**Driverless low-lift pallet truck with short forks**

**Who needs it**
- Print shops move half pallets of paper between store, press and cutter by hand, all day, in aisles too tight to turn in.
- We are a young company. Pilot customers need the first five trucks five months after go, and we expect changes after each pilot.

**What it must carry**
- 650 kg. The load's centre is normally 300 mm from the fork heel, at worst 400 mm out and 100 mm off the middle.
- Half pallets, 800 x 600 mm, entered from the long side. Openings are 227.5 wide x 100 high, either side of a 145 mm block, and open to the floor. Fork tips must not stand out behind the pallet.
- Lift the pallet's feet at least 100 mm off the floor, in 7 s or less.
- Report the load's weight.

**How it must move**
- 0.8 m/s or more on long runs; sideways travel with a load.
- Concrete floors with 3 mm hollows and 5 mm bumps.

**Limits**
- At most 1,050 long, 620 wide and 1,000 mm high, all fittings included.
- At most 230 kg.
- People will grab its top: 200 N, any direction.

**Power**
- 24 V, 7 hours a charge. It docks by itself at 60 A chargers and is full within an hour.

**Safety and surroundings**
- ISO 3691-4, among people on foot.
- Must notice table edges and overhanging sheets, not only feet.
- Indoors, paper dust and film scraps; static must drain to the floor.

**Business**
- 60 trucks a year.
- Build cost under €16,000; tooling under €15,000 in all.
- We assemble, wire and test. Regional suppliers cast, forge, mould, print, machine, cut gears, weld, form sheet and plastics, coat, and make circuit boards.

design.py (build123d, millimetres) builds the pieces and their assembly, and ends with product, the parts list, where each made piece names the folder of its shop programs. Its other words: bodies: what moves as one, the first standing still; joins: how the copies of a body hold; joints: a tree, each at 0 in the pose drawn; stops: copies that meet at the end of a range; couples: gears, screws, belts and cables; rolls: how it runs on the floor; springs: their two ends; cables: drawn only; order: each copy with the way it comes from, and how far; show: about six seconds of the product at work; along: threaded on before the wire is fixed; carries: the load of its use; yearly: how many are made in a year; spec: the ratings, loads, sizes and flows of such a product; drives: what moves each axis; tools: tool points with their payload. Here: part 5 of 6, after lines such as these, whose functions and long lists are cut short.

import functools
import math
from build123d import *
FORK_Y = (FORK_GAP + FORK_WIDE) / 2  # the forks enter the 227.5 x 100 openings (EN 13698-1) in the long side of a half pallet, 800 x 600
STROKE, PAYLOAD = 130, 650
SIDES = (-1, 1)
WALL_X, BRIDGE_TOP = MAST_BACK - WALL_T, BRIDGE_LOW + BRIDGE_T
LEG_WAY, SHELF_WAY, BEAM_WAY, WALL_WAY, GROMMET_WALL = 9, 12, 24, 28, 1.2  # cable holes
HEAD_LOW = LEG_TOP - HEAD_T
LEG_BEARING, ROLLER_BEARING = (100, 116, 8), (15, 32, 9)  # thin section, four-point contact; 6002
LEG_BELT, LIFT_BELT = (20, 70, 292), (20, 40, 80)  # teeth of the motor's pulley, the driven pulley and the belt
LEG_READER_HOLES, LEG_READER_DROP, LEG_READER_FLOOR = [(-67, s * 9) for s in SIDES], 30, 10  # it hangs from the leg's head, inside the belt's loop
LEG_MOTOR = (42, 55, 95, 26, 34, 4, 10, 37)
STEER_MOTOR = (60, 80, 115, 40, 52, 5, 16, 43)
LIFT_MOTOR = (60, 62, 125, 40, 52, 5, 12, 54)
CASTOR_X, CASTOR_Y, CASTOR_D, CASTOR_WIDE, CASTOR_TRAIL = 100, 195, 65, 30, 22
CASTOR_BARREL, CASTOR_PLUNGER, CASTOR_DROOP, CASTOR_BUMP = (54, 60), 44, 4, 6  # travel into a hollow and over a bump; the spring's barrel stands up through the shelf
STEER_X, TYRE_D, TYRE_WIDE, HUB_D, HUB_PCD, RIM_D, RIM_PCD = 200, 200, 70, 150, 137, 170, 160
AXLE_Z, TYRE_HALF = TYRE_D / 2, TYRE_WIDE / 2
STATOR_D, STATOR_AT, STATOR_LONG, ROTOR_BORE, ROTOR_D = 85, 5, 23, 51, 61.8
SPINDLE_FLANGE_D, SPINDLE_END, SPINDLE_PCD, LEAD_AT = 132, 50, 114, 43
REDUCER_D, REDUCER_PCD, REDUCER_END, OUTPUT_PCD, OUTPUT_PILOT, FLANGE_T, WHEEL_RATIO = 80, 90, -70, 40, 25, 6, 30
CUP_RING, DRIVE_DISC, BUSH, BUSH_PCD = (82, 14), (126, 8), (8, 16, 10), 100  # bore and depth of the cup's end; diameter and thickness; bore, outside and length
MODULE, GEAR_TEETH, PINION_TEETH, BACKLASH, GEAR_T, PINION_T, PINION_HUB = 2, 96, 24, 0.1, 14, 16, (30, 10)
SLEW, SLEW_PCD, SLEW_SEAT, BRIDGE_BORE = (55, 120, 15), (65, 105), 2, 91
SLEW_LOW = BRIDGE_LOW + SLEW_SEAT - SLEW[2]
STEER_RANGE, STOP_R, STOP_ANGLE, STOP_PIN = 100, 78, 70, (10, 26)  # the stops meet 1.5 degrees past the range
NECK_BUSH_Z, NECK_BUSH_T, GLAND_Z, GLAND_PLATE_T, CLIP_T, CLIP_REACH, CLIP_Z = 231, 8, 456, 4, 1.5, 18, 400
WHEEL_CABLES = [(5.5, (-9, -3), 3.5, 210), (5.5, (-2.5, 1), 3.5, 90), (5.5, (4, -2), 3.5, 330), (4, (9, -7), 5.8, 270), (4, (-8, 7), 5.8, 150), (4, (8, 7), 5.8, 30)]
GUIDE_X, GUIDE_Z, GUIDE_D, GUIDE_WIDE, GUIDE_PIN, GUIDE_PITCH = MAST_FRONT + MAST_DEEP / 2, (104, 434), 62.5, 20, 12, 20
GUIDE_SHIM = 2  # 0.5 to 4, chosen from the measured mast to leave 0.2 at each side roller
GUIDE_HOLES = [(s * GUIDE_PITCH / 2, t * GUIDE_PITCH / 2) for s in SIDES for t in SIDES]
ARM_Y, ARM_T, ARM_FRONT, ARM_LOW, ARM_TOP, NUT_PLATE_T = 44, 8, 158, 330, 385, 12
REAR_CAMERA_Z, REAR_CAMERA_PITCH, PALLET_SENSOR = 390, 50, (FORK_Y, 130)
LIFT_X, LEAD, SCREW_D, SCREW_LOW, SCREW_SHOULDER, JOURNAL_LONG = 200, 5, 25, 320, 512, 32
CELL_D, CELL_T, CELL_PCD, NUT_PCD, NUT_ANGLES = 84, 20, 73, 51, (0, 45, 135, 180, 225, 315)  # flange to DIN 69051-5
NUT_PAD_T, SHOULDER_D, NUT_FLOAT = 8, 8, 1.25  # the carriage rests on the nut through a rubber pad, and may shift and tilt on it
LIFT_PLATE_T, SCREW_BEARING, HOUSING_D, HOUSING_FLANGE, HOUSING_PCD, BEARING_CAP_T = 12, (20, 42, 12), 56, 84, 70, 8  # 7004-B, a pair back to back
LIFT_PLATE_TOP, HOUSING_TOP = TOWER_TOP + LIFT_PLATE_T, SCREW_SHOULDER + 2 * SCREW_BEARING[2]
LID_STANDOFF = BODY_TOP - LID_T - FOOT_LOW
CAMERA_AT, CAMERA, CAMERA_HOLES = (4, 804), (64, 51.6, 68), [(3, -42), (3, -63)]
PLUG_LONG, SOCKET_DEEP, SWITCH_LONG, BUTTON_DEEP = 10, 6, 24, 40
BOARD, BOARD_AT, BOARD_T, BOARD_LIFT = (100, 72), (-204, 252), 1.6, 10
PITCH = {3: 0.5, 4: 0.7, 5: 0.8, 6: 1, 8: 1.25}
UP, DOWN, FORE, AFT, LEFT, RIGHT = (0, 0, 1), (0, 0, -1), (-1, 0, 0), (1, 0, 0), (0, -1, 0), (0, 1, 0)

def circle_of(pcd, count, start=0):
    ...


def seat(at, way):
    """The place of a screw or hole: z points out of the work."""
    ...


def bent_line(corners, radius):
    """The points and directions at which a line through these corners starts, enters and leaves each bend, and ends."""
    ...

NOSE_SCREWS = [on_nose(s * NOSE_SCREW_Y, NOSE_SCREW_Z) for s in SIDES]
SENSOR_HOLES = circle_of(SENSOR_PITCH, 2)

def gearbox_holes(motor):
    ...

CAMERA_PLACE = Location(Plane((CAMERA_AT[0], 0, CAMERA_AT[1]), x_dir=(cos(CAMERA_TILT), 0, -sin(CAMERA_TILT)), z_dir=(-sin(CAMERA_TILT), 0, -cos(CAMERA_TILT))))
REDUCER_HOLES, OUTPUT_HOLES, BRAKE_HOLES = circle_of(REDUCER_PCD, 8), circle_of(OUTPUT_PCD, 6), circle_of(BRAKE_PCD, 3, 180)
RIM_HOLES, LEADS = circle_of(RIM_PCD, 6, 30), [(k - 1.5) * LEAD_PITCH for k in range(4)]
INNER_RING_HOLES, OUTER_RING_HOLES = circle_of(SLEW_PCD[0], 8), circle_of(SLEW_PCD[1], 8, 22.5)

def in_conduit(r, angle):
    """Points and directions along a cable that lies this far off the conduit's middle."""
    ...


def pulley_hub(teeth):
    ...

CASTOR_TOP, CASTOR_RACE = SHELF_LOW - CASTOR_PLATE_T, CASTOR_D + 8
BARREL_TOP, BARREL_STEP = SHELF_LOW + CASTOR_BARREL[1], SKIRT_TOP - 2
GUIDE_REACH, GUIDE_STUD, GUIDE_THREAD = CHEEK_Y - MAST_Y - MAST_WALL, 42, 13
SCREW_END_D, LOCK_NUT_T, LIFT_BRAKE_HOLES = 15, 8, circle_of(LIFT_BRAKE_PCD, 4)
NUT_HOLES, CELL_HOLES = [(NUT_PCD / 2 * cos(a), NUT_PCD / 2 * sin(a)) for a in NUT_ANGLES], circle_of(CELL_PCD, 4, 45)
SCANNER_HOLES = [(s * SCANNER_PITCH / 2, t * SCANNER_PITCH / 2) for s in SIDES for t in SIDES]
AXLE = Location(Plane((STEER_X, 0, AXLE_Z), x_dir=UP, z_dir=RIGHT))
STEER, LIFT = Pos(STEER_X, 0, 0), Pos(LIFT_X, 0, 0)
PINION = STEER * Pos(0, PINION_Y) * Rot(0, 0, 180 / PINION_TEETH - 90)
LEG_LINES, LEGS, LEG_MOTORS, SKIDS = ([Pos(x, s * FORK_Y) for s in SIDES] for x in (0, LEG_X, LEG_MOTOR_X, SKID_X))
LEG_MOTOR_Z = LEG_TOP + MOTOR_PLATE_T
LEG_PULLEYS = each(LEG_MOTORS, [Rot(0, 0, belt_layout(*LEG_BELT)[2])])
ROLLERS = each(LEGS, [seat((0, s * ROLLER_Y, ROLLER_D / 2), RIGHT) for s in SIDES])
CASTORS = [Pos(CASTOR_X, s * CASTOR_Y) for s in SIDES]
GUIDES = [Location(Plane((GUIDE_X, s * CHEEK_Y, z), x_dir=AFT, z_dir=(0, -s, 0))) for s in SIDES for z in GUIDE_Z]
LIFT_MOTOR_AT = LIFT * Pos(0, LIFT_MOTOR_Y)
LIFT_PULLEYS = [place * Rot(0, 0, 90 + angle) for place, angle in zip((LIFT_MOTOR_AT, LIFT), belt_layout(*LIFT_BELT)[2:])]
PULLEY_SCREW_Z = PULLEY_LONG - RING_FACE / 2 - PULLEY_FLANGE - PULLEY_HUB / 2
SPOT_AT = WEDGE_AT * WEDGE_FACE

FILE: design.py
# ---------------------------------------------------------------- product

S235, S355, C45, CRMO, FREE, STAINLESS = "mild steel S235", "structural steel S355", "steel C45", "alloy steel 42CrMo4", "free-cutting steel 11SMnPb30", "stainless steel 304"
DUPLEX, ALUMINIUM, SHEET = "stainless steel 2205", "aluminium 6061-T6", "aluminium 5052-H32"
BLUE, PAINTED, DARK, WHITE, OPAL = "#14145a paint", "#ecebe4 paint", "#26282c paint", "#f2f1ec plastic", "#dcdcd6 plastic"
ZINC, BRUSHED = "zinc steel", "stainless steel"

TRACTION_MOTOR_NAME = "frameless motor 85 x 23, bore 51, 2.4 N m, 24 V 700 W, Hall sensors"
REDUCER_NAME = "planetary reducer 30:1, flange output, sealed, 200 N m peak"
BRAKE_NAME = "spring-applied brake 4 N m, 24 V, bore 14, 84 x 31.3, with rubber cover ring"
LIFT_BRAKE_NAME = "spring-applied brake 8 N m, 24 V, bore 15, 84 x 19, closed"
ENCODER_NAME = "two-channel safety encoder PL d, 24 V, potted, 30 mm, with a magnet ring of bore 8"
STEER_MOTOR_NAME = "servo gearmotor 24 V 200 W, planetary gearbox 30:1 for 1500 N on the shaft"
LEG_MOTOR_NAME = "servo gearmotor 24 V 100 W, planetary gearbox 30:1 for 700 N on the shaft, multiturn absolute encoder"
LIFT_MOTOR_NAME = "servo gearmotor 24 V 400 W, planetary gearbox 5:1, multiturn absolute encoder"
RING_ENCODER_NAME = "two-channel absolute safety ring encoder PL d, bore 40, 24 V"
LEG_ENCODER_NAME = "two-channel absolute safety ring encoder PL d, inductive, potted, bore 100, 24 V"
SLEW_NAME = "crossed roller bearing 55 x 120 x 15, both rings tapped M5, sealed, static 29.5 kN"
WHEEL_BEARING_NAME = "thin section bearing 100 x 125 x 13, sealed, clearance C3, 18.3 kN"
LEG_BEARING_NAME = "thin section bearing 100 x 116 x 8, four-point, sealed"
SCREW_BEARING_NAME = "angular contact bearing 7004-B-2RS, 20 x 42 x 12, 40 degrees, sealed, 13.4 kN"
BALL_SCREW_NAME = "ball screw and nut 25 x 5 with wipers, 16.9 kN, ends machined"
GUIDE_NAME = "combined mast roller 62.5, 7.2 kN, side roller 2.4 kN, its stud tapped to order"
# The two castors carry 320 N, and 560 N on their bump stops. The drive wheel keeps 1250 N empty, and over 1000 N in a hollow of 4 or with the 4 of wear
# that its tyre is allowed. With 650 kg it carries 3300 N, or 2300 N with the load's centre 400 out.
CASTOR_NAME = "spring-loaded plunger castor 65 x 30, polyurethane, 180 kg, travel 10, soft spring 80 to 280 N"
SENSOR_NAME = "flat diffuse photoelectric sensor 32 x 16 x 10, 24 V 0.3 W"
STOP_NAME = "emergency stop button 22 mm, 35 mm head, twist release, 2 NC"
CHARGER_NAME = "charging contact plate, two poles 30 V 70 A and a 10 A pilot contact in an insulating body"


def made(material, finish):
    return {"material": material, "finish": finish}


def standard(name, finish=None):
    return {"bought": name, "finish": finish} if finish else {"bought": name}


def bought(name, grams, finish="steel", **more):
    return {"bought": name, "grams": grams, "finish": finish, **more}


def tapped_holes(points, size, mouth, end, pitch=None):
    return [{"male": False, "d": size, "pitch": pitch or PITCH[size], "from": [x, y, mouth], "to": [x, y, end]} for x, y in points]


def stud(size, start, end, pitch=None):
    return {"male": True, "d": size, "pitch": pitch or PITCH[size], "from": [0, 0, start], "to": [0, 0, end]}


def flange_threads(motor):
    return tapped_holes(gearbox_holes(motor), motor[5], 0, 2.5 * motor[5])


def pulley(teeth, bore, grams):
    thread = {"male": False, "d": 4, "pitch": PITCH[4], "from": [pulley_hub(teeth), 0, PULLEY_SCREW_Z], "to": [bore / 2, 0, PULLEY_SCREW_Z]}
    return bought(f"timing pulley HTD {teeth}-5M-15, flanged, bore {bore} with keyway", grams, threads=[thread])


def grommet(hole, grams, kind="push-in"):
    return bought(f"{kind} grommet for a {hole} mm hole", grams, "black rubber", material="rubber EPDM")


def standoff(size, long, grams):
    return bought(f"hexagon standoff M{size} x {long}, male and female", grams, "nickel", threads=[stud(size, 0, 1 - 2 * size)] + tapped_holes([(0, 0)], size, long, 0.3 * long))


CAMERA_THREADS = [{"male": False, "d": 4, "pitch": PITCH[4], "from": [u, s * CAMERA[1] / 2, w], "to": [u, s * (CAMERA[1] / 2 - 8), w]} for s in SIDES for u, w in CAMERA_HOLES]

# Each piece: its copies, the body or the row of like bodies that carries them, and what it is
PIECES = {
    # Chassis, welded
    "Base plate": (1, "frame", made(S235, BLUE)),
    "Inner leg plate": (2, "frame", made(S355, BLUE)),
    "Outer leg bar": (2, "frame", made(S355, BLUE)),
    "Leg deck": (2, "frame", made(S355, BLUE)),
    "Leg head": (2, "frame", made(S355, BLUE)),
    "Leg nose": (2, "frame", made(S235, BLUE)),
    "Mast channel": (2, "frame", made(S355, BLUE)),
    "Front shelf": (1, "frame", made(S235, BLUE)),
    "Skirt": (1, "frame", made(S235, BLUE)),
    "Left side plate": (1, "frame", made(S235, BLUE)),
    "Right side plate": (1, "frame", made(S235, BLUE)),
    "Bridge": (1, "frame", made(S355, BLUE)),
    "Rear wall": (2, "frame", made(S235, BLUE)),
    "Lift tower": (2, "frame", made(S235, BLUE)),
    "Arch bracket": (2, "frame", made(S235, BLUE)),
    "Gland plate": (1, "frame", made(S235, BLUE)),
    "Wheel guard": (2, "frame", made(S235, BLUE)),
    "Skid pad": (2, "frame", made(S235, BLUE)),
    "Guard screw": (8, "frame", standard("ISO10642 M4x12")),
    "Skid screw": (8, "frame", standard("ISO10642 M4x12")),
    "Belt cover": (2, "frame", made(S235, BLUE)),
    "Heel cover": (2, "frame", made(S235, BLUE)),
    "Belt cover screw": (20, "frame", standard("ISO7380 M4x8")),
    "Buffer pad": (6, "frame", made("rubber NBR", "black rubber")),
    # Leg modules
    "Turntable": (2, "table", made(C45, "blackened steel")),
    "Toothed ring": (2, "table", made(C45, "blackened steel")),
    "Leg bearing inner ring": (2, "table", bought(LEG_BEARING_NAME, 55)),
    "Leg bearing outer ring": (2, "frame", bought(LEG_BEARING_NAME, 80)),
    "Bearing retainer": (2, "frame", made(S235, ZINC)),
    "Retainer screw": (8, "frame", standard("ISO10642 M4x12")),
    "Table cap": (2, "table", made(S235, ZINC)),
    "Table screw": (8, "table", standard("ISO10642 M4x12")),
    "Leg code ring": (2, "table", bought(LEG_ENCODER_NAME, 90)),
    "Leg reader standoff": (4, "frame", standoff(4, LEG_READER_DROP, 9)),
    "Leg reader": (2, "frame", bought(LEG_ENCODER_NAME, 20, "black plastic")),
    "Leg reader screw": (4, "frame", standard("ISO4762 M4x20")),
    "Roller axle": (2, "table", made(CRMO, "steel")),
    "Axle screw": (2, "table", standard("ISO4026 M6x10")),
    "Axle washer": (8, "table", made(FREE, "steel")),
    "Roller spacer": (4, "table", made(FREE, "steel")),
    "Load roller": (4, "roller", bought("load roller 70 x 30, polyurethane 92 A on steel, seats for two 6002", 290, "#d9a520 plastic")),
    "Roller bearing inner ring": (8, "table", standard("BEARING 6002")),
    "Roller bearing outer ring": (8, "roller", standard("BEARING 6002")),
    "Leg belt": (2, "frame", bought("timing belt HTD 1460-5M-15", 80, "black rubber", material="rubber CR")),
    "Motor plate": (2, "frame", made(S235, ZINC)),
    "Leg motor": (2, "frame", bought(LEG_MOTOR_NAME, 980, DARK, threads=flange_threads(LEG_MOTOR))),
    "Leg motor shaft": (2, "pulley", bought(LEG_MOTOR_NAME, 30)),
    "Leg motor screw": (8, "frame", standard("ISO7380 M4x12")),
    "Leg pulley": (2, "pulley", pulley(LEG_BELT[0], LEG_MOTOR[6], 115)),
    "Leg pulley screw": (2, "pulley", standard("ISO4026 M4x4")),
    "Motor plate washer": (6, "frame", standard("ISO7089 M5")),
    "Motor plate screw": (6, "frame", standard("ISO4762 M5x12")),
    "Belt jack screw": (2, "frame", standard("ISO4026 M5x25")),
    # Steering
    "Yoke top": (1, "yoke", made(S355, BLUE)),
    "Yoke cheek": (1, "yoke", made(S355, BLUE)),
    "Cable plate": (1, "yoke", made(S235, ZINC)),
    "Cable plate screw": (2, "yoke", standard("ISO7380 M4x8")),
    "Ring gear": (1, "yoke", made(CRMO, "steel")),
    "Steering neck": (1, "yoke", made(C45, "blackened steel")),
    "Slewing inner ring": (1, "yoke", bought(SLEW_NAME, 369, threads=tapped_holes(INNER_RING_HOLES, 5, 0, SLEW[2]))),
    "Slewing outer ring": (1, "frame", bought(SLEW_NAME, 631, threads=tapped_holes(OUTER_RING_HOLES, 5, SLEW[2], 0))),
    "Gear screw": (7, "yoke", standard("ISO7380 M5x40")),
    "Short gear screw": (1, "yoke", standard("ISO7380 M5x30")),
    "Slewing screw": (8, "frame", standard("ISO10642 M5x20")),
    "Stop screw": (1, "yoke", standard("ISO4762 M8x12")),
    "Stop pin": (2, "frame", bought("slotted spring pin 10 x 26, heavy, ISO 8752", 10, material="spring steel")),
    "Gear guard": (1, "frame", made("PA12", "black plastic")),
    "Gear guard screw": (2, "frame", standard("ISO7380 M4x8")),
    "Code ring": (1, "yoke", bought(RING_ENCODER_NAME, 130, "aluminium")),
    "Ring reader": (1, "frame", bought(RING_ENCODER_NAME, 30, "black plastic")),
    "Reader screw": (2, "frame", standard("ISO4762 M3x20")),
    "Steering motor": (1, "frame", bought(STEER_MOTOR_NAME, 2200, DARK, threads=flange_threads(STEER_MOTOR))),
    "Steering motor shaft": (1, "pinion", bought(STEER_MOTOR_NAME, 90, threads=tapped_holes([(0, 0)], 6, -STEER_MOTOR[7], 16 - STEER_MOTOR[7]))),
    "Steering motor screw": (4, "frame", standard("ISO4762 M5x20")),
    "Pinion": (1, "pinion", made(CRMO, "steel")),
    "Pinion screw": (1, "pinion", standard("ISO4026 M4x4")),
    "Pinion washer": (1, "pinion", bought("large washer 6.6 x 22 x 2, ISO 7094", 5, ZINC)),
    "Pinion end screw": (1, "pinion", standard("ISO4762 M6x16")),
    # Drive wheel
    "Motor housing": (1, "yoke", made("aluminium 7075-T6", "aluminium")),
    "Stator": (1, "yoke", bought(TRACTION_MOTOR_NAME, 464, "copper")),
    "Magnet rotor": (1, "rotor", bought(TRACTION_MOTOR_NAME, 191, "nickel")),
    "Rotor shaft": (1, "rotor", made(CRMO, "steel")),
    "Rotor key": (2, "rotor", bought("parallel key DIN 6885 A 5 x 5 x 16", 3)),
    "Rotor bearing inner ring": (2, "rotor", standard("BEARING 6002")),
    "Rotor bearing outer ring": (2, "yoke", standard("BEARING 6002")),
    "Wave washer": (1, "yoke", bought("wave spring washer 31.7 x 27.2 x 0.3 for a 6002", 0.5, material="spring steel", flexible=True)),
    "End shield": (1, "yoke", made(C45, "blackened steel")),
    "Spindle screw": (8, "yoke", standard("ISO4762 M6x30")),
    "Brake body": (1, "yoke", bought(BRAKE_NAME, 820, ZINC)),
    "Brake disc": (1, "rotor", bought(BRAKE_NAME, 80, "black plastic")),
    "Brake seal": (1, "yoke", bought(BRAKE_NAME, 13, "black rubber", material="rubber NBR")),
    "Encoder plate": (1, "yoke", made(S235, ZINC)),
    "Brake screw": (3, "yoke", standard("ISO7380 M4x40")),
    "Encoder case": (1, "yoke", bought(ENCODER_NAME, 12, "black plastic")),
    "Encoder disc": (1, "rotor", bought(ENCODER_NAME, 2)),
    "Encoder screw": (2, "yoke", standard("ISO7380 M3x5")),
    "Wheel hub": (1, "wheel", made(C45, "blackened steel")),
    "Wheel spacer": (1, "yoke", made(S355, "blackened steel")),
    "Tyre": (1, "wheel", bought("bolt-on tyre 200 x 70, antistatic polyurethane 92 A, under 10 megohm, on a steel rim, bore 150 H7", 3450, "#d9a520 plastic", threads=tapped_holes(RIM_HOLES, 5, -TYRE_HALF, 14 - TYRE_HALF))),
    "Wheel bearing inner ring": (2, "yoke", bought(WHEEL_BEARING_NAME, 127)),
    "Wheel bearing outer ring": (2, "wheel", bought(WHEEL_BEARING_NAME, 180)),
    "Reducer case": (1, "yoke", bought(REDUCER_NAME, 1300)),
    "Reducer input": (1, "rotor", bought(REDUCER_NAME, 100)),
    "Reducer output": (1, "wheel", bought(REDUCER_NAME, 320, threads=tapped_holes(OUTPUT_HOLES, 6, REDUCER_END, REDUCER_END + 14))),
    "Reducer screw": (8, "yoke", standard("ISO4762 M5x16")),
    "Drive cup": (1, "wheel", made("aluminium 7075-T6", "aluminium")),
    "Drive disc": (1, "wheel", made("aluminium 7075-T6", "aluminium")),
    "Drive bush": (6, "wheel", bought("coupling bush 8 x 16 x 10, 80 Shore A", 1.8, "black rubber", material="rubber NBR")),  # 200 N each at the rated torque
    "Drive pin": (6, "wheel", bought("shoulder screw 8 x 10, M6, ISO 7379", 11, "blackened steel", threads=[stud(6, -BUSH[2], -BUSH[2] - 11)])),
    "Cup screw": (6, "wheel", standard("ISO4762 M6x20")),
    "Hub screw": (6, "wheel", standard("ISO4762 M6x20")),
    "Tyre screw": (6, "wheel", standard("ISO4762 M5x16")),
    # Castors
    "Castor plate": (2, "frame", bought(CASTOR_NAME, 440, ZINC)),
    "Castor plunger": (2, "plunger", bought(CASTOR_NAME, 440, ZINC)),
    "Castor spring": (2, "frame", bought(CASTOR_NAME, 105, material="spring steel")),
    "Castor fork": (2, "castor", bought(CASTOR_NAME, 260, ZINC)),
    "Castor wheel": (2, "castor wheel", bought(CASTOR_NAME, 220, "#d9a520 plastic")),
    "Castor screw": (8, "frame", standard("ISO4762 M8x12")),
    # Fork carriage
    "Carriage back": (1, "carriage", made(STAINLESS, BRUSHED)),
    "Left cheek": (1, "carriage", made(STAINLESS, BRUSHED)),
    "Right cheek": (1, "carriage", made(STAINLESS, BRUSHED)),
    "Horn rib": (2, "carriage", made(STAINLESS, BRUSHED)),
    "Carriage side": (2, "carriage", made(DUPLEX, BRUSHED)),
    "Heel plate": (2, "carriage", made(STAINLESS, BRUSHED)),
    "Carriage beam": (2, "carriage", made(STAINLESS, BRUSHED)),
    "Heel rib": (2, "carriage", made(STAINLESS, BRUSHED)),
    "Nut arm": (2, "carriage", made(STAINLESS, BRUSHED)),
    "Nut plate": (1, "carriage", made(STAINLESS, BRUSHED)),
    "Fork shell": (2, "carriage", made(DUPLEX, BRUSHED)),
    "Carriage cap": (1, "carriage", made("acetal (POM)", WHITE)),
    "Cap screw": (4, "carriage", standard("ISO10642 M5x20", ZINC)),
    "Guide shim": (4, "carriage", made(STAINLESS, BRUSHED)),
    "Guide stud": (4, "carriage", bought(GUIDE_NAME, 235, threads=tapped_holes(GUIDE_HOLES, 6, GUIDE_SHIM, GUIDE_SHIM + GUIDE_THREAD))),
    "Guide wheel": (4, "guide", bought(GUIDE_NAME, 255)),
    "Guide screw": (16, "carriage", standard("ISO10642 M6x25", ZINC)),
    "Rear camera": (1, "carriage", bought("pallet camera with QR reader, PoE 3 W", 110, "black plastic", threads=tapped_holes(circle_of(REAR_CAMERA_PITCH, 2), 4, 0, -9))),
    "Rear camera screw": (2, "carriage", standard("ISO10642 M4x16", ZINC)),

    # Lift drive
    "Ball screw": (1, "screw", bought(BALL_SCREW_NAME, 850, threads=tapped_holes([(0, 0)], 6, SCREW_LOW - SCREW_SHOULDER, SCREW_LOW - SCREW_SHOULDER + 18) + [stud(20, JOURNAL_LONG, 2 * SCREW_BEARING[2] - 2, 1)])),
    "Ball nut": (1, "carriage", bought(BALL_SCREW_NAME, 380)),
    "Load cell": (1, "carriage", bought("ring load cell 10 kN, 2 mV/V", 560, threads=tapped_holes(NUT_HOLES, 6, 0, 13) + tapped_holes(CELL_HOLES, 6, CELL_T, CELL_T - 13))),
    "Nut pad": (1, "carriage", made("rubber NBR", "black rubber")),
    "Nut screw": (6, "carriage", standard("ISO4762 M6x20")),
    "Load cell screw": (4, "carriage", bought("shoulder screw 8 x 20, M6, ISO 7379", 15, "blackened steel", threads=[stud(6, -NUT_PLATE_T - NUT_PAD_T, -NUT_PLATE_T - NUT_PAD_T - 11)])),
    "Backup washer": (1, "screw", made(S235, ZINC)),
    "Backup screw": (1, "screw", standard("ISO10642 M6x20")),
    "Lift plate": (1, "frame", made(S355, ZINC)),
    "Lift plate screw": (4, "frame", standard("ISO4762 M6x25")),
    "Bearing housing": (1, "frame", made(C45, "blackened steel")),
    "Screw bearing inner ring": (2, "screw", bought(SCREW_BEARING_NAME, 22)),
    "Screw bearing outer ring": (2, "frame", bought(SCREW_BEARING_NAME, 46)),
    "Bearing cap": (1, "frame", made(S235, ZINC)),
    "Housing screw": (4, "frame", standard("ISO10642 M6x25")),
    "Lock nut": (1, "screw", bought("self-locking shaft nut M20 x 1", 25, threads=tapped_holes([(0, 0)], 20, 0, LOCK_NUT_T, 1))),
    "Lift brake body": (1, "frame", bought(LIFT_BRAKE_NAME, 600, ZINC)),
    "Lift brake disc": (1, "screw", bought(LIFT_BRAKE_NAME, 70, "black plastic")),
    "Lift brake screw": (4, "frame", standard("ISO4762 M4x20")),
    "Screw pulley": (1, "screw", pulley(LIFT_BELT[1], SCREW_END_D, 490)),
    "Screw pulley screw": (1, "screw", standard("ISO4026 M4x4")),
    "Lift motor": (1, "frame", bought(LIFT_MOTOR_NAME, 2400, DARK, threads=flange_threads(LIFT_MOTOR))),
    "Lift motor shaft": (1, "lift pulley", bought(LIFT_MOTOR_NAME, 58)),
    "Tension plate": (1, "frame", made(S235, ZINC)),
    "Tension washer": (3, "frame", standard("ISO7089 M6")),
    "Tension screw": (3, "frame", standard("ISO4762 M6x20")),
    "Lift motor screw": (4, "frame", standard("ISO4762 M5x16")),
    "Lift pulley": (1, "lift pulley", pulley(LIFT_BELT[0], LIFT_MOTOR[6], 110)),
    "Lift pulley screw": (1, "lift pulley", standard("ISO4026 M4x4")),
    "Lift belt": (1, "frame", bought("timing belt HTD 400-5M-15", 22, "black rubber", material="rubber CR")),
    # Sensors, lamps and switches
    "Fork tip sensor": (2, "frame", bought(SENSOR_NAME, 9, "black plastic", threads=tapped_holes(SENSOR_HOLES, 3, 0, -7))),
    "Fork tip screw": (4, "frame", standard("ISO10642 M3x10")),
    "Pallet sensor": (1, "carriage", bought(SENSOR_NAME, 9, "black plastic", threads=tapped_holes(SENSOR_HOLES, 3, 0, -7))),
    "Pallet screw": (2, "carriage", standard("ISO10642 M3x12", ZINC)),
    "Lift limit sensor": (2, "frame", bought("inductive limit sensor, range 4 mm, M12 x 1, 24 V 0.3 W", 18, "nickel", threads=[stud(12, 0, -SWITCH_LONG, 1)])),
    "Lift limit nut": (2, "frame", standard("ISO4035 M12x1")),
    "Scanner plate": (1, "frame", made(ALUMINIUM, "aluminium")),
    "Scanner": (1, "frame", bought("safety laser scanner 270 degrees, 24 V 4 W", 670, "black plastic", threads=tapped_holes(SCANNER_HOLES, 5, 0, 10))),
    "Scanner screw": (4, "frame", standard("ISO10642 M5x12")),
    "Scanner hood": (1, "frame", made("PA12", "black plastic")),
    "Hood screw": (2, "frame", standard("ISO7380 M4x8")),
    "Scanner plate screw": (4, "frame", standard("ISO4762 M5x12")),
    "Sounder box": (1, "frame", made("PA12", "black plastic")),
    "Sounder": (1, "frame", bought("piezo sounder 24 V 0.5 W", 8, "black plastic")),
    "Sounder insert": (2, "frame", standard("INSERT M4x6")),
    "Nose screw": (2, "frame", standard("ISO7380 M4x10", ZINC)),
    "Left corner light": (1, "frame", made("resin", OPAL)),
    "Right corner light": (1, "frame", made("resin", OPAL)),
    "Corner light screw": (4, "frame", standard("ISO7380 M4x10")),
    "Corner LED": (2, "frame", bought("amber LED strip 24 V 1.2 W, 60 x 10, sealed", 2, "#e8a020 plastic", material="TPE")),
    "Charging plate": (1, "frame", bought(CHARGER_NAME, 45, "#c8c8c4 plastic")),
    "Charging pole": (2, "frame", bought(CHARGER_NAME, 5, "nickel")),
    "Charging pilot": (1, "frame", bought(CHARGER_NAME, 2.5, "nickel")),
    "Charging plate screw": (2, "frame", standard("ISO10642 M4x8", ZINC)),
    "Control panel": (1, "frame", made(S235, DARK)),
    "Panel screw": (2, "frame", standard("ISO10642 M4x8")),
    "Main switch": (1, "frame", bought("rotary key switch 22 mm, three make contacts, 24 V 10 A", 45, "black plastic", threads=[stud(22, 0, -BUTTON_DEEP, 1)])),
    "Start button": (1, "frame", bought("lit push button 22 mm, green, 24 V", 35, "green plastic", threads=[stud(22, 0, -BUTTON_DEEP, 1)])),
    "Button nut": (3, "frame", bought("panel nut M22 x 1", 5, "nickel", threads=tapped_holes([(0, 0)], 22, 0, 4, 1))),
    "Release socket": (1, "frame", bought("keyed panel socket M12 x 1, 24 V 4 A, with blocking diode", 14, "black plastic", threads=[stud(12, 0, -SWITCH_LONG, 1)])),
    "Release socket nut": (1, "frame", standard("ISO4035 M12x1")),
    "Stop collar": (1, "frame", bought(STOP_NAME, 14, "#e0b020 plastic", threads=[stud(22, 0, -20, 1)])),
    "Stop head": (1, "frame", bought(STOP_NAME, 9, "#d8402a plastic")),
    "Stop contacts": (1, "frame", bought(STOP_NAME, 28, "grey plastic")),
    "Aerial": (2, "frame", bought("wireless LAN puck aerial, M10 stud", 20, "black plastic", threads=[stud(10, 0, -16, 1.5)])),
    "Aerial nut": (2, "frame", standard("ISO4035 M10")),
    # Supply and controls
    "Electronics plate": (1, "frame", made(S235, ZINC)),
    "Electronics plate screw": (4, "frame", standard("ISO10642 M5x16")),
    "Main drive": (2, "frame", bought("servo drive 24 V, 40 A, 100 A peak, safe torque off, safe brake output, logic and precharge input, CANopen", 380, DARK)),
    "Steering drive": (3, "frame", bought("servo drive 24 V, 12 A, 30 A peak, safe torque off, logic and precharge input, CANopen", 240, DARK)),
    "Converter": (1, "frame", bought("DC converter 18-32 V to 24 V, 150 W, two inputs coupled by diodes", 300, "aluminium")),
    "Computer": (1, "frame", bought("fanless computer 24 V 25 W with wireless LAN, CAN, PoE and inertial sensor", 620, DARK)),
    "Safety controller": (1, "frame", bought("safety controller 24 V 7 W, PL d, with speed and position monitor for four encoders", 400, "#e0b020 plastic")),
    "Fuse": (1, "frame", bought("fuse holder with 100 A main fuse and two 10 A control fuses", 70, "black plastic")),
    "Branch fuse": (1, "frame", bought("blade fuse holder with a 30 A and a 20 A fuse", 35, "black plastic")),
    "Contactor": (2, "frame", bought("DC contactor 100 A, coil 24 V 4 W", 260, "black plastic")),
    "Unit screw": (24, "frame", standard("ISO7380 M4x8")),
    "Board standoff": (4, "frame", standoff(3, BOARD_LIFT, 2)),
    "Signal board": (1, "frame", made("FR4", "green")),
    "Board screw": (4, "frame", standard("ISO7380 M3x6")),
    "Cable rail": (2, "frame", made(SHEET, "aluminium")),
    "Cable rail screw": (4, "frame", standard("ISO7380 M4x8")),
    "Cable gutter": (1, "frame", made(SHEET, "aluminium")),
    "Cable gutter screw": (2, "frame", standard("ISO7380 M4x10")),
    "Battery tray": (1, "frame", made(S235, ZINC)),
    "Tray screw": (4, "frame", standard("ISO10642 M4x12")),
    "Battery": (1, "frame", bought("LiFePO4 battery 25.6 V 50 Ah with protection board, thermistor, off switch, touch-safe plug terminals and recessed grips", 11500, "black plastic")),
    "Battery strap": (1, "frame", made(SHEET, "aluminium")),
    "Battery pad": (4, "frame", made("foam", "black rubber")),
    "Lower strap screw": (2, "frame", standard("ISO4762 M6x12")),
    "Upper strap screw": (2, "frame", standard("ISO4762 M4x8")),
    "Spot wedge": (1, "frame", made("PA12", "black plastic")),
    "Spot lamp": (1, "frame", bought("blue LED warning spot 24 V 3 W", 70, "black plastic")),
    "Spot screw": (2, "frame", standard("ISO7380 M3x10")),
    "Leg grommet": (2, "frame", grommet(SHELF_WAY, 0.5)),
    "Shelf grommet": (1, "frame", grommet(SHELF_WAY, 0.6)),
    "Wall grommet": (1, "frame", grommet(WALL_WAY, 9, "split strain-relief")),
    "Beam grommet": (1, "carriage", grommet(BEAM_WAY, 6, "split strain-relief")),
    "Sensor grommet": (1, "carriage", grommet(LEG_WAY, 0.5)),
    "Arm grommet": (1, "carriage", grommet(BEAM_WAY, 1.3)),
    "Tower grommet": (2, "frame", grommet(BEAM_WAY, 1.5)),
    "Slot grommet": (6, "frame", bought("oval push-in grommet for a 70 x 26 slot", 2.5, "black rubber", material="rubber EPDM")),
    "Neck bush": (1, "yoke", bought("split strain-relief insert for a 30 mm bore, six cables", 5.5, "black rubber", material="rubber EPDM")),
    "Wheel conduit": (1, "frame", bought("slit corrugated conduit NW 17, polyurethane elastomer, 570 long", 40, "black rubber", material="TPE")),
    "Conduit gland": (1, "frame", bought("split strain-relief grommet for a 24 mm hole, six cables, with a socket for conduit NW 17", 6, "black rubber", material="rubber EPDM")),
    "Conduit clip": (1, "frame", bought("P-clip for conduit NW 17", 2, "black plastic", material="PA6", flexible=True)),
    "Conduit clip screw": (1, "frame", standard("ISO7380 M5x10")),
    # Arch
    "Post foot": (2, "frame", made(ALUMINIUM, PAINTED)),
    "Post": (2, "frame", made("aluminium 6063-T6", PAINTED)),
    "Foot screw": (8, "frame", standard("ISO4762 M8x16")),
    "Post plug": (2, "frame", made(ALUMINIUM, "aluminium")),
    "Post screw": (2, "frame", standard("ISO7380 M5x10", ZINC)),
    "Crown skin": (1, "frame", made(SHEET, PAINTED)),
    "Crown face": (2, "frame", made(SHEET, PAINTED)),
    "Light lens": (2, "frame", made("resin", OPAL)),
    "Crown strip": (2, "frame", made(ALUMINIUM, "aluminium")),
    "Light board": (2, "frame", made("FR4", "white")),
    "Light board screw": (4, "frame", standard("ISO7380 M3x6")),
    "Crown screw": (12, "frame", standard("ISO10642 M3x8")),
    "Front fascia": (1, "frame", made(SHEET, PAINTED)),
    "Rear fascia": (1, "frame", made(SHEET, PAINTED)),
    "Fascia screw": (8, "frame", standard("ISO7380 M4x8", ZINC)),
    "Pod roof": (1, "frame", made(SHEET, PAINTED)),
    "Pod cheek": (2, "frame", made(SHEET, PAINTED)),
    "Pod tab": (2, "frame", made(SHEET, PAINTED)),
    "Pod screw": (2, "frame", standard("ISO7380 M4x10", ZINC)),
    "Pod nut": (2, "frame", standard("ISO4032 M4", ZINC)),
    "Depth camera": (1, "frame", bought("3D time-of-flight camera, PoE 8 W", 320, "black plastic", threads=CAMERA_THREADS)),
    "Camera screw": (4, "frame", standard("ISO7380 M4x8", ZINC)),
    # Covers
    "Lid": (1, "frame", made(S235, BLUE)),
    "Top deck": (1, "frame", made("ABS", WHITE)),
    "Lid standoff": (4, "frame", standoff(4, LID_STANDOFF, 7)),
    "Deck screw": (4, "frame", standard("ISO7380 M4x16", ZINC)),
    "Lid screw": (8, "frame", standard("ISO10642 M4x12", ZINC)),
    "Front cover": (1, "frame", made("ABS", WHITE)),
    "Bumper band": (1, "frame", made("ABS", WHITE)),
    "Window bezel": (1, "frame", made("PA12", "grey plastic")),
    "Window pane": (1, "frame", made("PC", "clear")),
    "Cover washer": (6, "frame", standard("ISO7089 M4")),
    "Cover screw": (6, "frame", standard("ISO7380 M4x10", ZINC)),
}
LIKE_BODIES = {"table": ["left table", "right table"], "pulley": ["left pulley", "right pulley"], "plunger": ["left plunger", "right plunger"], "castor": ["left castor", "right castor"],
               "castor wheel": ["left castor wheel", "right castor wheel"], "roller": [f"roller {k + 1}" for k in range(4)], "guide": [f"guide {k + 1}" for k in range(4)]}


def every(*names):
    return [f"{name}-{k + 1}" for name in names for k in range(PIECES[name][0])]


def share(index, parts, *names):
    """Those copies that belong to one of several like modules."""
    return [copy for name in names for copy in every(name)[index * PIECES[name][0] // parts:(index + 1) * PIECES[name][0] // parts]]


def bodies():
    found = {"frame": []}
    for name, (_, body, _) in PIECES.items():
        like = LIKE_BODIES.get(body, [body])
        for k, one in enumerate(like):
            found.setdefault(one, []).extend(share(k, len(like), name))
    return found


def joined(how, first, *others):
    """Joins the copies of one piece to those of others, module by module."""
    pairs = []
    for other in others:
        a, b = every(first), every(other)
        count = max(len(a), len(b))
        pairs += [[a[k * len(a) // count], b[k * len(b) // count], how] for k in range(count)]
    return pairs


# Screws in the wheels, the steering and the lift, and all set screws, are set with thread locker, which isn't listed
JOINS = [
    *joined("weld", "Base plate", "Inner leg plate", "Outer leg bar", "Mast channel", "Skirt", "Left side plate", "Right side plate"),
    *joined("weld", "Inner leg plate", "Leg deck", "Leg head", "Leg nose", "Bridge", "Front shelf", "Rear wall"),
    *joined("weld", "Outer leg bar", "Leg deck", "Leg head", "Leg nose", "Mast channel"),
    *joined("weld", "Leg head", "Leg deck", "Leg nose"),
    *joined("weld", "Skirt", "Front shelf", "Left side plate", "Right side plate"),
    *joined("weld", "Rear wall", "Leg deck", "Mast channel", "Bridge", "Lift tower"),
    *joined("weld", "Lift tower", "Bridge"),
    *joined("weld", "Arch bracket", "Mast channel"),
    ["Arch bracket-1", "Left side plate-1", "weld"], ["Arch bracket-2", "Right side plate-1", "weld"], ["Gland plate-1", "Mast channel-1", "weld"],
    *joined("weld", "Carriage back", "Left cheek", "Right cheek", "Carriage side", "Carriage beam", "Heel rib", "Heel plate", "Nut arm", "Fork shell"),
    *joined("weld", "Carriage beam", "Left cheek", "Right cheek"),
    *[[arm, beam, "weld"] for arm in every("Nut arm") for beam in every("Carriage beam")],
    *[[rib, "Carriage beam-1", "weld"] for rib in every("Heel rib")],
    *joined("weld", "Nut plate", "Nut arm"),
    *joined("weld", "Fork shell", "Carriage side"),
    *joined("weld", "Heel plate", "Heel rib"),
    *[[cheek, copy, "weld"] for k, cheek in enumerate(every("Left cheek", "Right cheek")) for copy in share(k, 2, "Carriage side", "Heel plate", "Horn rib")],
    *joined("weld", "Yoke top", "Yoke cheek"),
    *joined("weld", "Post", "Post foot"),
    *joined("weld", "Crown skin", "Crown face"),
    *joined("weld", "Front fascia", "Pod roof", "Pod cheek"),
    *joined("weld", "Pod cheek", "Pod roof", "Pod tab"),
    *joined("press", "Turntable", "Toothed ring", "Leg bearing inner ring"),
    *joined("press", "Load roller", "Roller bearing outer ring"),
    *joined("press", "Wheel hub", "Wheel bearing outer ring"),
    *joined("press", "Rotor shaft", "Rotor bearing inner ring", "Rotor key"),
    *joined("press", "Bridge", "Stop pin"),
    *joined("press", "Sounder box", "Sounder insert"),  # knurled and set with heat
    *joined("press", "Steering neck", "Neck bush"),
    *joined("press", "Charging plate", "Charging pole", "Charging pilot"),
    *joined("snap", "Leg deck", "Leg grommet"),
    *joined("snap", "Lift tower", "Tower grommet"),
    *joined("snap", "Electronics plate", "Slot grommet"),
    *joined("snap", "Gland plate", "Conduit gland"),
    *joined("clamp", "Conduit clip", "Wheel conduit"),
    ["Front shelf-1", "Shelf grommet-1", "snap"], ["Rear wall-2", "Wall grommet-1", "snap"],
    ["Carriage beam-1", "Beam grommet-1", "snap"], ["Carriage beam-1", "Sensor grommet-1", "snap"], ["Nut arm-2", "Arm grommet-1", "snap"],
    *[[pad, under, "glue"] for pad, under in zip(every("Battery pad"), 2 * ["Battery strap-1"] + 2 * ["Battery tray-1"])],
    *joined("glue", "Steering neck", "Code ring"),
    *joined("glue", "Turntable", "Leg code ring"),
    *joined("glue", "Motor housing", "Stator"),
    *joined("glue", "Rotor shaft", "Magnet rotor", "Encoder disc"),
    *joined("glue", "Sounder box", "Sounder"),
    *joined("glue", "Window bezel", "Front cover", "Window pane"),
    *joined("glue", "Front cover", "Bumper band"),
    *joined("glue", "Light lens", "Crown face"),
    ["Corner LED-1", "Left corner light-1", "glue"], ["Corner LED-2", "Right corner light-1", "glue"],
    *[[pad, under, "glue"] for pad, under in zip(every("Buffer pad"), 2 * ["Leg deck-1"] + 2 * ["Leg deck-2"] + 2 * ["Lift plate-1"])],
]


def hinge(name, on, moves, place, axis, reach=None):
    joint = {"name": name, "type": "hinge", "on": on, "moves": moves, "at": list(place.position), "axis": list(axis)}
    return {**joint, "range": [-reach, reach]} if reach else joint


HANDS = ("left", "right")
JOINTS = [
    hinge("steering", "frame", "yoke", STEER * Pos(0, 0, SLEW_LOW + SLEW[2] / 2), UP, STEER_RANGE),
    hinge("pinion", "frame", "pinion", PINION * Pos(0, 0, BRIDGE_TOP), UP),
    hinge("traction", "yoke", "wheel", AXLE, RIGHT),
    hinge("traction rotor", "yoke", "rotor", AXLE, RIGHT),
    {"name": "lift", "type": "slide", "on": "frame", "moves": "carriage", "at": [GUIDE_X, 0, sum(GUIDE_Z) / 2], "axis": list(UP), "range": [0, STROKE]},
    hinge("lift screw", "frame", "screw", LIFT * Pos(0, 0, SCREW_SHOULDER + SCREW_BEARING[2]), UP),
    hinge("lift pulley", "frame", "lift pulley", LIFT_MOTOR_AT * Pos(0, 0, LIFT_PLATE_TOP), UP),
    *[hinge(f"{hand} leg steering", "frame", f"{hand} table", leg * Pos(0, 0, HEAD_LOW + LEG_BEARING[2] / 2), UP, STEER_RANGE) for hand, leg in zip(HANDS, LEGS)],
    *[hinge(f"{hand} pulley", "frame", f"{hand} pulley", motor * Pos(0, 0, LEG_MOTOR_Z), UP) for hand, motor in zip(HANDS, LEG_MOTORS)],
    *[hinge(f"roller {k + 1}", f"{HANDS[k // 2]} table", f"roller {k + 1}", place, RIGHT) for k, place in enumerate(ROLLERS)],
    *[{"name": f"{hand} plunger", "type": "slide", "on": "frame", "moves": f"{hand} plunger", "at": [CASTOR_X, s * CASTOR_Y, BARREL_STEP], "axis": list(UP), "range": [-CASTOR_DROOP, CASTOR_BUMP]}
      for hand, s in zip(HANDS, SIDES)],
    *[hinge(f"{hand} castor", f"{hand} plunger", f"{hand} castor", place * Pos(0, 0, CASTOR_RACE), UP) for hand, place in zip(HANDS, CASTORS)],
    *[hinge(f"{hand} castor wheel", f"{hand} castor", f"{hand} castor wheel", place * Pos(CASTOR_TRAIL, 0, CASTOR_D / 2), RIGHT) for hand, place in zip(HANDS, CASTORS)],
    *[hinge(f"guide {k + 1}", "carriage", f"guide {k + 1}", place * Pos(0, 0, GUIDE_REACH - 12), RIGHT) for k, place in enumerate(GUIDES)],
]

COUPLES = [
    {"follows": "pinion", "drive": "steering", "ratio": -GEAR_TEETH / PINION_TEETH, "between": ["Pinion-1", "Ring gear-1"]},
    {"follows": "traction rotor", "drive": "traction", "ratio": WHEEL_RATIO, "between": ["Reducer input-1", "Reducer output-1"], "unit": True},
    {"follows": "lift screw", "drive": "lift", "ratio": -360 / LEAD, "between": ["Ball screw-1", "Ball nut-1"], "unit": True},
    {"follows": "lift pulley", "drive": "lift screw", "between": ["Lift pulley-1", "Screw pulley-1"], "belt": "Lift belt-1"},
    *[{"follows": f"{hand} pulley", "drive": f"{hand} leg steering", "between": share(k, 2, "Leg pulley", "Toothed ring"), "belt": f"Leg belt-{k + 1}"} for k, hand in enumerate(HANDS)],
]

DRIVES = [
    {"joint": "traction", "by": ["Stator-1", "Magnet rotor-1"], "rated": 60, "peak": 170, "speed": 573, "brake": True},
    {"joint": "steering", "by": ["Steering motor-1", "Steering motor shaft-1"], "rated": 60, "peak": 120, "speed": 90},
    {"joint": "lift", "by": ["Lift motor-1", "Lift motor shaft-1"], "rated": 9000, "peak": 14000, "speed": 25, "brake": True},  # 1.27 N m x 10 on a lead of 5 give 13 kN; set lower for the belt and the load cell
    *[{"joint": f"{hand} leg steering", "by": share(k, 2, "Leg motor", "Leg motor shaft"), "rated": 14, "peak": 28, "speed": 90} for k, hand in enumerate(HANDS)],  # 0.32 N m x 105; set lower for the belt
]


def put(copies, way=UP, travel=80):
    return {"put": copies, "from": list(way), "travel": travel}


def guide(copies, *path):
    return {"put": copies, "path": [list(move) for move in path]}


def one_by_one(copies, way=UP, travel=80):
    return [put([copy], way, travel) for copy in copies]


def from_sides(travel, *names, inside=False):
    return [put(share(k, 2, name), (0, -s if inside else s, 0), travel) for name in names for k, s in enumerate(SIDES)]


def group(name, steps, way=UP, travel=80):
    return [{"group": name, "steps": steps}, put(["@" + name], way, travel)]


def toward(place):
    return tuple(Plane(place).z_dir)


def leg_module(k):
    def mine(*names):
        return share(k, 2, *names)

    def roller(n):
        bearings = [share(2 * n + end, 8, "Roller bearing inner ring", "Roller bearing outer ring") for end in (0, 1)]
        return group(f"roller {n + 1}", [put(share(n, 4, "Load roller")), put(bearings[0], LEFT, 30), put(share(n, 4, "Roller spacer"), RIGHT, 40), put(bearings[1], RIGHT, 30)], DOWN)

    table = [put(mine("Turntable")), put(mine("Toothed ring")), put(mine("Leg code ring"), DOWN), put(mine("Bearing retainer")), put(mine("Leg bearing inner ring", "Leg bearing outer ring")),
             put(mine("Table cap")), put(mine("Table screw")), *roller(2 * k), *roller(2 * k + 1), *one_by_one(mine("Axle washer"), DOWN),
             put(mine("Roller axle"), RIGHT, 110), put(mine("Axle screw"), DOWN, 30)]
    motor = [put(mine("Motor plate")), put(mine("Leg motor", "Leg motor shaft")), put(mine("Leg motor screw"), DOWN), put(mine("Leg pulley"), DOWN),
             put(mine("Leg pulley screw"), toward(LEG_PULLEYS[k] * seat((0, 0, 0), AFT)), 30)]
    return [*group(f"{HANDS[k]} leg module", table, DOWN), put(mine("Retainer screw"), DOWN), {"group": f"{HANDS[k]} leg drive", "steps": motor},
            guide([f"@{HANDS[k]} leg drive"], (0, 0, 62), (-320, 0, 0)),
            {"put": mine("Leg belt"), "in_place": "wound"},  # endless: with the motor slid aft, it goes over the table and, through the base plate's notch, over the pulley
            *[guide(mine(name), (0, 0, 30), (-260, 0, 0)) for name in ("Motor plate washer", "Motor plate screw")], put(mine("Belt jack screw"), AFT, 40),
            *[put(mine(name), DOWN) for name in ("Leg reader standoff", "Leg reader", "Leg reader screw")]]


def rotor_bearing(k):
    return share(k, 2, "Rotor bearing inner ring", "Rotor bearing outer ring")


def wheel_bearing(k):
    return share(k, 2, "Wheel bearing inner ring", "Wheel bearing outer ring")


def crown_side(k):
    inward = (-SIDES[k], 0, 0)
    strip = [put(share(k, 2, "Crown strip")), put(share(k, 2, "Light board"), inward), put(share(k, 2, "Light board screw"), inward)]
    return [guide(share(k, 2, "Light lens"), (6 * inward[0], 0, 0), (0, 0, -140)), *group(f"light bar {k + 1}", strip, DOWN, 140), put(share(k, 2, "Crown screw")[:4], (SIDES[k], 0, 0))]


# The whole chassis is welded first. Only then are the seats of the slewing ring and of both leg bearings milled, in one set-up
CHASSIS_ORDER = [
    put(every("Base plate")), put(every("Inner leg plate"), UP, 260), put(every("Outer leg bar")), put(every("Leg deck"), UP, 260), put(every("Leg head")), put(every("Leg nose"), AFT),
    put(every("Bridge")), put(every("Lift tower"), UP, 40), put(every("Rear wall"), UP, 560), put(every("Mast channel"), UP, 580), put(every("Gland plate"), FORE),
    put(every("Front shelf"), FORE, 200), put(every("Skirt"), FORE, 200), put(every("Left side plate"), LEFT), put(every("Right side plate"), RIGHT), put(every("Arch bracket")),
]
WHEEL_ORDER = [
    put(every("Motor housing")), put(rotor_bearing(0), RIGHT), put(every("Stator"), RIGHT),
    *group("rotor", [put(every("Rotor shaft")), put(every("Magnet rotor"), RIGHT, 120), put(rotor_bearing(1), RIGHT)], RIGHT, 110),
    put(every("Wave washer"), RIGHT), put(every("End shield"), RIGHT), guide(["Rotor key-1"], (0, 0, 6), (0, -40, 0)), put(["Rotor key-2"], UP),
    *group("wheel", [put(every("Wheel hub")), put(wheel_bearing(0), LEFT), put(every("Wheel spacer"), RIGHT), put(wheel_bearing(1), RIGHT)], LEFT), put(every("Tyre"), LEFT),
    put(every("Reducer case", "Reducer input", "Reducer output"), LEFT), put(every("Reducer screw"), LEFT), put(every("Drive cup"), LEFT), put(every("Hub screw", "Tyre screw"), LEFT),
    put(every("Drive disc"), LEFT), put(every("Cup screw", "Drive bush"), LEFT), put(every("Drive pin"), LEFT),
]
STEERING_ORDER = [
    put(every("Yoke top")), put(every("Yoke cheek"), DOWN), put(every("Ring gear")), put(every("Steering neck")), put(every("Slewing inner ring", "Slewing outer ring")),
    put(every("Gear screw", "Short gear screw"), DOWN, 220), put(every("Cable plate"), DOWN, 220), put(every("Cable plate screw"), DOWN, 220), put(every("Stop screw")),
    *group("wheel unit", WHEEL_ORDER, LEFT, 180), put(every("Spindle screw"), RIGHT),
    put(every("Brake body", "Brake disc", "Brake seal"), RIGHT), put(every("Encoder plate"), RIGHT), put(every("Brake screw"), RIGHT), put(every("Encoder case", "Encoder disc"), RIGHT), put(every("Encoder screw"), RIGHT),
]
SCREW_ORDER = [
    put(every("Ball screw", "Ball nut")), put(every("Load cell"), UP, 280), put(every("Nut screw"), DOWN), put(every("Nut pad"), UP, 280), put(every("Backup washer"), DOWN), put(every("Backup screw"), DOWN),
]
CARRIAGE_ORDER = [
    put(every("Carriage back")), put(every("Carriage beam"), FORE), put(every("Heel rib"), FORE), put(every("Heel plate"), FORE), put(every("Nut arm"), FORE), put(every("Nut plate"), FORE, 100),
    put(every("Left cheek"), LEFT), put(every("Right cheek"), RIGHT), *from_sides(30, "Horn rib", inside=True), *from_sides(80, "Carriage side"), put(every("Fork shell"), AFT),
    put(every("Beam grommet", "Sensor grommet"), DOWN, 20), put(every("Arm grommet"), RIGHT, 20),
    *[put([copy], toward(place), 40) for copy, place in zip(every("Guide shim"), GUIDES)],
    *[put(share(k, 4, "Guide stud", "Guide wheel"), toward(place), 40) for k, place in enumerate(GUIDES)], *from_sides(40, "Guide screw"),
    put(every("Rear camera", "Pallet sensor"), FORE, 30), put(every("Rear camera screw", "Pallet screw"), AFT), put(every("Carriage cap")), put(every("Cap screw")),
    *group("lift screw", SCREW_ORDER, DOWN, 330), put(every("Load cell screw")),
]
LIFT_ORDER = [
    *group("lift head", [put(every("Lift plate")), put(every("Buffer pad")[4:], DOWN)], UP, 100), put(every("Lift plate screw")),
    put(every("Bearing housing"), UP, 100), *[put(share(k, 2, "Screw bearing inner ring", "Screw bearing outer ring"), UP, 100) for k in (0, 1)],
    put(every("Lock nut")), put(every("Bearing cap")), put(every("Housing screw")), put(every("Lift brake body", "Lift brake disc")), put(every("Lift brake screw")),
    *group("lift motor", [put(every("Tension plate")), put(every("Lift motor", "Lift motor shaft"), DOWN), put(every("Lift motor screw"))], UP, 280), put(every("Tension washer")), put(every("Tension screw")),
    *group("lift belt", [put(every("Screw pulley", "Lift pulley")), {"put": every("Lift belt"), "in_place": "wound"}]),  # endless: laid round both pulleys
    *[put(every(name), toward(place * seat((0, 0, 0), AFT)), 20) for name, place in zip(("Lift pulley screw", "Screw pulley screw"), LIFT_PULLEYS)],
]
RACK_ORDER = [
    put(every("Electronics plate")), put(every("Slot grommet"), AFT, 20), put(every("Main drive", "Steering drive", "Converter", "Computer", "Safety controller", "Fuse", "Branch fuse", "Contactor", "Board standoff"), FORE),
    put(every("Unit screw"), FORE), put(every("Signal board"), FORE), put(every("Board screw"), FORE), put(every("Cable rail"), FORE, 120), put(every("Cable rail screw"), FORE, 120),
]
DECK_ORDER = [
    put(every("Lid")), put(every("Top deck")), put(every("Aerial")), put(every("Aerial nut"), DOWN), put(every("Stop collar", "Stop head")), put(["Button nut-3"], DOWN), put(every("Stop contacts"), DOWN),
]
ORDER = [
    *CHASSIS_ORDER, put(every("Buffer pad")[:4]), put(every("Leg grommet"), UP, 20), put(every("Shelf grommet"), UP, 20), put(every("Wall grommet"), AFT, 30),
    *from_sides(20, "Tower grommet"), put(every("Conduit gland"), UP, 30),
    guide(every("Fork tip sensor"), (-10, 0, 0), (0, 0, -50)), put(every("Fork tip screw"), AFT, 30), *leg_module(0), *leg_module(1),
    put(every("Wheel guard", "Skid pad", "Belt cover", "Heel cover"), DOWN), put(every("Guard screw", "Skid screw", "Belt cover screw"), DOWN),
    put(every("Lift limit sensor"), LEFT, 40), put(every("Lift limit nut"), RIGHT, 30),
    put(every("Stop pin"), UP, 360), put(every("Steering motor", "Steering motor shaft"), UP, 400), put(every("Steering motor screw"), DOWN, 40),
    *[guide(every(name), (0, 0, -28), (0, -70, 0), (0, 0, -240)) for name in ("Pinion", "Pinion washer")], put(every("Pinion end screw"), DOWN, 20),
    put(every("Pinion screw"), toward(PINION * seat((0, 0, 0), AFT)), 30),
    *group("drive module", STEERING_ORDER, DOWN, 300), put(every("Slewing screw"), UP, 30), put(every("Code ring"), UP, 360), put(every("Ring reader"), AFT), put(every("Reader screw")),
    put(every("Neck bush"), UP, 80), {"put": every("Wheel conduit"), "in_place": "threaded"}, {"put": every("Conduit clip"), "in_place": "opened"}, put(every("Conduit clip screw"), FORE, 40),
    put(every("Gear guard"), AFT), put(every("Gear guard screw"), AFT),
    *[put(share(k, 2, "Castor plate", "Castor plunger", "Castor spring", "Castor fork", "Castor wheel"), DOWN, 160) for k in (0, 1)], put(every("Castor screw"), DOWN, 100),
    *group("carriage", CARRIAGE_ORDER, UP, 620), *LIFT_ORDER,
    *group("sounder", [put(every("Sounder box")), put(every("Sounder"), FORE), *[put([copy], toward(place), 30) for copy, place in zip(every("Sounder insert"), NOSE_SCREWS)]]),
    *[put([copy], toward(place), 30) for copy, place in zip(every("Nose screw"), NOSE_SCREWS)],
    put(every("Left corner light", "Right corner light")), put(every("Corner LED", "Corner light screw")), put(every("Charging plate", "Charging pole", "Charging pilot"), RIGHT), put(every("Charging plate screw"), RIGHT),
    put(every("Cable gutter"), FORE, 120), guide(every("Cable gutter screw"), (0, 0, -55), (-150, 0, 0)),
    *group("scanner", [put(every("Scanner plate")), put(every("Scanner")), put(every("Scanner screw"), DOWN), put(every("Scanner hood"), UP, 110), put(every("Hood screw"))], FORE, 120), put(every("Scanner plate screw"), UP, 30),
    *group("electronics", RACK_ORDER, FORE, 200), put(every("Electronics plate screw"), FORE),
    *group("control panel", [put(every("Control panel")), put(every("Main switch", "Start button", "Release socket"), RIGHT), put(every("Button nut")[:2] + every("Release socket nut"), LEFT)], FORE, 200), put(every("Panel screw"), RIGHT),
    *group("tray", [put(every("Battery tray")), put(["Battery pad-3"], RIGHT), put(["Battery pad-4"], LEFT)], FORE, 140), put(every("Tray screw")), put(every("Battery"), FORE, 140),
    *group("strap", [put(every("Battery strap")), put(["Battery pad-1"], DOWN), put(["Battery pad-2"], AFT)], FORE, 140),
    put(every("Lower strap screw", "Upper strap screw", "Spot wedge"), FORE), put(every("Spot lamp"), FORE), put(every("Spot screw"), toward(SPOT_AT)),
    *[step for k in (0, 1) for step in group(f"{HANDS[k]} post", [put(share(k, 2, "Post foot")), put(share(k, 2, "Post"))])], put(every("Foot screw", "Lid standoff")),
    *group("deck", DECK_ORDER, UP, 340), put(every("Deck screw")), put(every("Lid screw"), AFT),
    put(every("Post plug")), *from_sides(30, "Post screw", inside=True),
    *group("crown", [put(every("Crown skin")), put(["Crown face-1"], FORE), put(["Crown face-2"], AFT), *crown_side(0), *crown_side(1)]),
    put(share(0, 2, "Crown screw")[4:], FORE), put(share(1, 2, "Crown screw")[4:], AFT),
    *group("camera pod", [put(every("Front fascia")), put(every("Pod cheek"), FORE), put(every("Pod tab"), AFT), put(every("Pod roof"), FORE, 100), put(every("Depth camera"), toward(CAMERA_PLACE)), *from_sides(30, "Camera screw")], FORE),
    put(every("Rear fascia"), AFT), put(share(0, 2, "Fascia screw"), FORE), put(share(1, 2, "Fascia screw"), AFT), put(every("Pod screw"), AFT), guide(every("Pod nut"), (-10, 0, 0), (0, 0, -30)),
    *group("cover", [put(every("Front cover")), put(every("Bumper band"), DOWN), put(every("Window bezel"), AFT, 180), put(every("Window pane"), AFT, 180)], FORE, 200), *from_sides(30, "Cover washer", "Cover screw"),
]

# Rails: battery 25.6 V, 100 A fuse, leads of 16 mm2. No rail is tied to the chassis, which sheds its static charge through the drive wheel's tyre.
# Drive rail through contactor 1, 100 A peak: the traction drive (32 A) directly, the lift drive (19 A, 4 mm2) through a 30 A fuse, and the steering
# and two leg drives (10 A and 5 A each, 2.5 and 1.5 mm2) through a 20 A fuse. The drives precharge from the control rail before the contactor closes.
# Control rail, 24 V 5 A, from the converter: computer, safety controller, signal board and the drives' logic. One input of the converter comes from
# the battery through a 10 A fuse and the key's first contact. The other comes through a second 10 A fuse from the charging plate's pilot contact, which
# only a charger feeds, so a charger wakes a flat or keyed-off truck. The key's second contact lies in series with the coil of contactor 1 and its third
# is an input of the safety controller: with the key off no drive has power, on a charger or off it.
# Charging rail, 60 A, from the side plate through contactor 2 and the main fuse. That contactor's coil is fed from the pilot contact and returns through
# the safety controller, so it drops as the charger parts and the poles go dead. The pilot is also the input "charger present", which bars lift and travel
# until the controller has opened contactor 2.
# Traction motor: three single cores of 6 mm2 (32 A, 84 A for 3 s) and a Hall lead to the traction drive, which also feeds its brake. 24 V on the release
# socket opens that brake for towing. Lift motor (4 x 2.5 mm2), its encoder and the brake on the screw: lift drive, a cable each. Steering motor: steering drive.
# Each leg motor, with its encoder: its leg drive. Cameras, aerials, battery data and pallet sensor: computer. Load cell: signal board, on RS-485. The board has
# an output each for the two light bars, the spot, the sounder, and the left and the right corner lamp, which flash the way of a turn or of sideways travel.
# All are multicore cables but the traction phases and the red and black leads between battery, switchgear and drives.
# Safety controller: stop button (two channels), key, start button, scanner, fork tip sensors, lift limits, the traction encoder, and the ring encoders on
# the steering neck and on both turntables. From these it knows speed and direction; a turntable 2 degrees off its course, as after a jumped tooth or with
# a broken belt, stops the truck. It allows 1 m/s only nose first, with the scanner's field switched to speed and steering angle, and holds forks-first and
# sideways travel to 0.3 m/s with the sounder on (ISO 3691-4). A stop is a ramp of 0.8 m/s2, then torque off and brakes; only the stop button and the key
# also drop contactor 1. A lift limit switches at its end of the stroke, and bars only travel past it. The lift drive shuts the screw's brake whenever it
# stands, and when its torque falls away with the forks raised, as with a broken belt.
# The harness is tied to the two cable rails and the gutter. The wheel's cables, made for a twist of 180 degrees a metre, lie loose in their conduit between
# the neck's bush and the gland, and the carriage's hang freely between their two gripping grommets: both are drawn as fast to the nearer body, and plugs
# and cable ties are left off
BEND = 3.6  # radius of a cable's bends, in diameters
RED, BLACK, ORANGE, GREY, GREEN = "red rubber", "black rubber", "orange rubber", "grey rubber", "green rubber"


def cable(d, finish, **runs):
    """A cable by its corners on each body that it is tied to."""
    return {"d": d, "finish": finish, "through": [[body, list(at), list(way)] for body, corners in runs.items() for at, way in bent_line(corners, BEND * d)]}


def wheel_cable(k, finish, start, onward):
    """From its corners on the yoke up through the neck's bush, along the conduit, and down from the gland to its corners on the frame."""
    d, (x, y), r, angle = WHEEL_CABLES[k]
    *laid, (end, _) = in_conduit(r, angle)
    low = cable(d, finish, yoke=[*start, (STEER_X + x, y, start[-1][2]), (STEER_X + x, y, NECK_BUSH_Z + NECK_BUSH_T)])
    high = cable(d, finish, frame=[end, (end.X, end.Y, onward[0][2]), *onward])
    return {**low, "through": low["through"] + [["frame", list(at), list(way)] for at, way in laid] + high["through"]}


def stator_lead(k):
    return [(STEER_X + LEADS[k], LEAD_AT, z) for z in (AXLE_Z + STATOR_D / 2, 209.5)]


def to_neck(x):
    """From the window in the yoke's cheek, over the stator's leads."""
    return [(x, 50.5, 183), (x, 50.5, 215.2)]


def tip_lead(side):
    """Round the turntable, and along the inner bar under the belt."""
    return [(x, side * y, z) for x, y, z in ((890, 160, 32), (890, 150.5, 32), (834.5, 116.8, 32), (250, 116.8, 34), (197.7, 125, 34), (197.7, 125, 82))]


def reader_lead(side):
    """Along the inner bar, over the tip sensor's lead."""
    return [(x, side * y, z) for x, y, z in ((742, FORK_Y, 26), (720, FORK_Y, 26), (660, 117.3, 38), (250, 117.3, 38), (201.8, 125, 38), (201.8, 125, 82))]


CABLES = [
    # Battery plus to the fuse
    cable(9, RED, frame=[(90, 92, 536), (90, 92, 576), (52, 130, 576), (28, 130, 552), (28, 130, 436), (52, 130, 412), (52, 130, 364), (52, 234, 364), (111, 234, 364)]),
    # Battery minus to the traction drive
    cable(9, BLACK, frame=[(90, -80, 536), (90, -80, 564), (66, -80, 588), (38, -108, 588), (38, -162, 534), (79, -162, 534)]),
    # Fuse to contactor 1
    cable(9, RED, frame=[(111, 234, 332), (86, 234, 332), (42, 190, 332), (42, 166, 308), (42, 166, 260), (83, 166, 260)]),
    # Contactor 1 to the traction drive
    cable(9, RED, frame=[(83, 166, 240), (62, 166, 240), (24, 128, 240), (24, 98, 210), (24, -128, 210), (24, -128, 522), (58, -162, 522), (79, -162, 522)]),
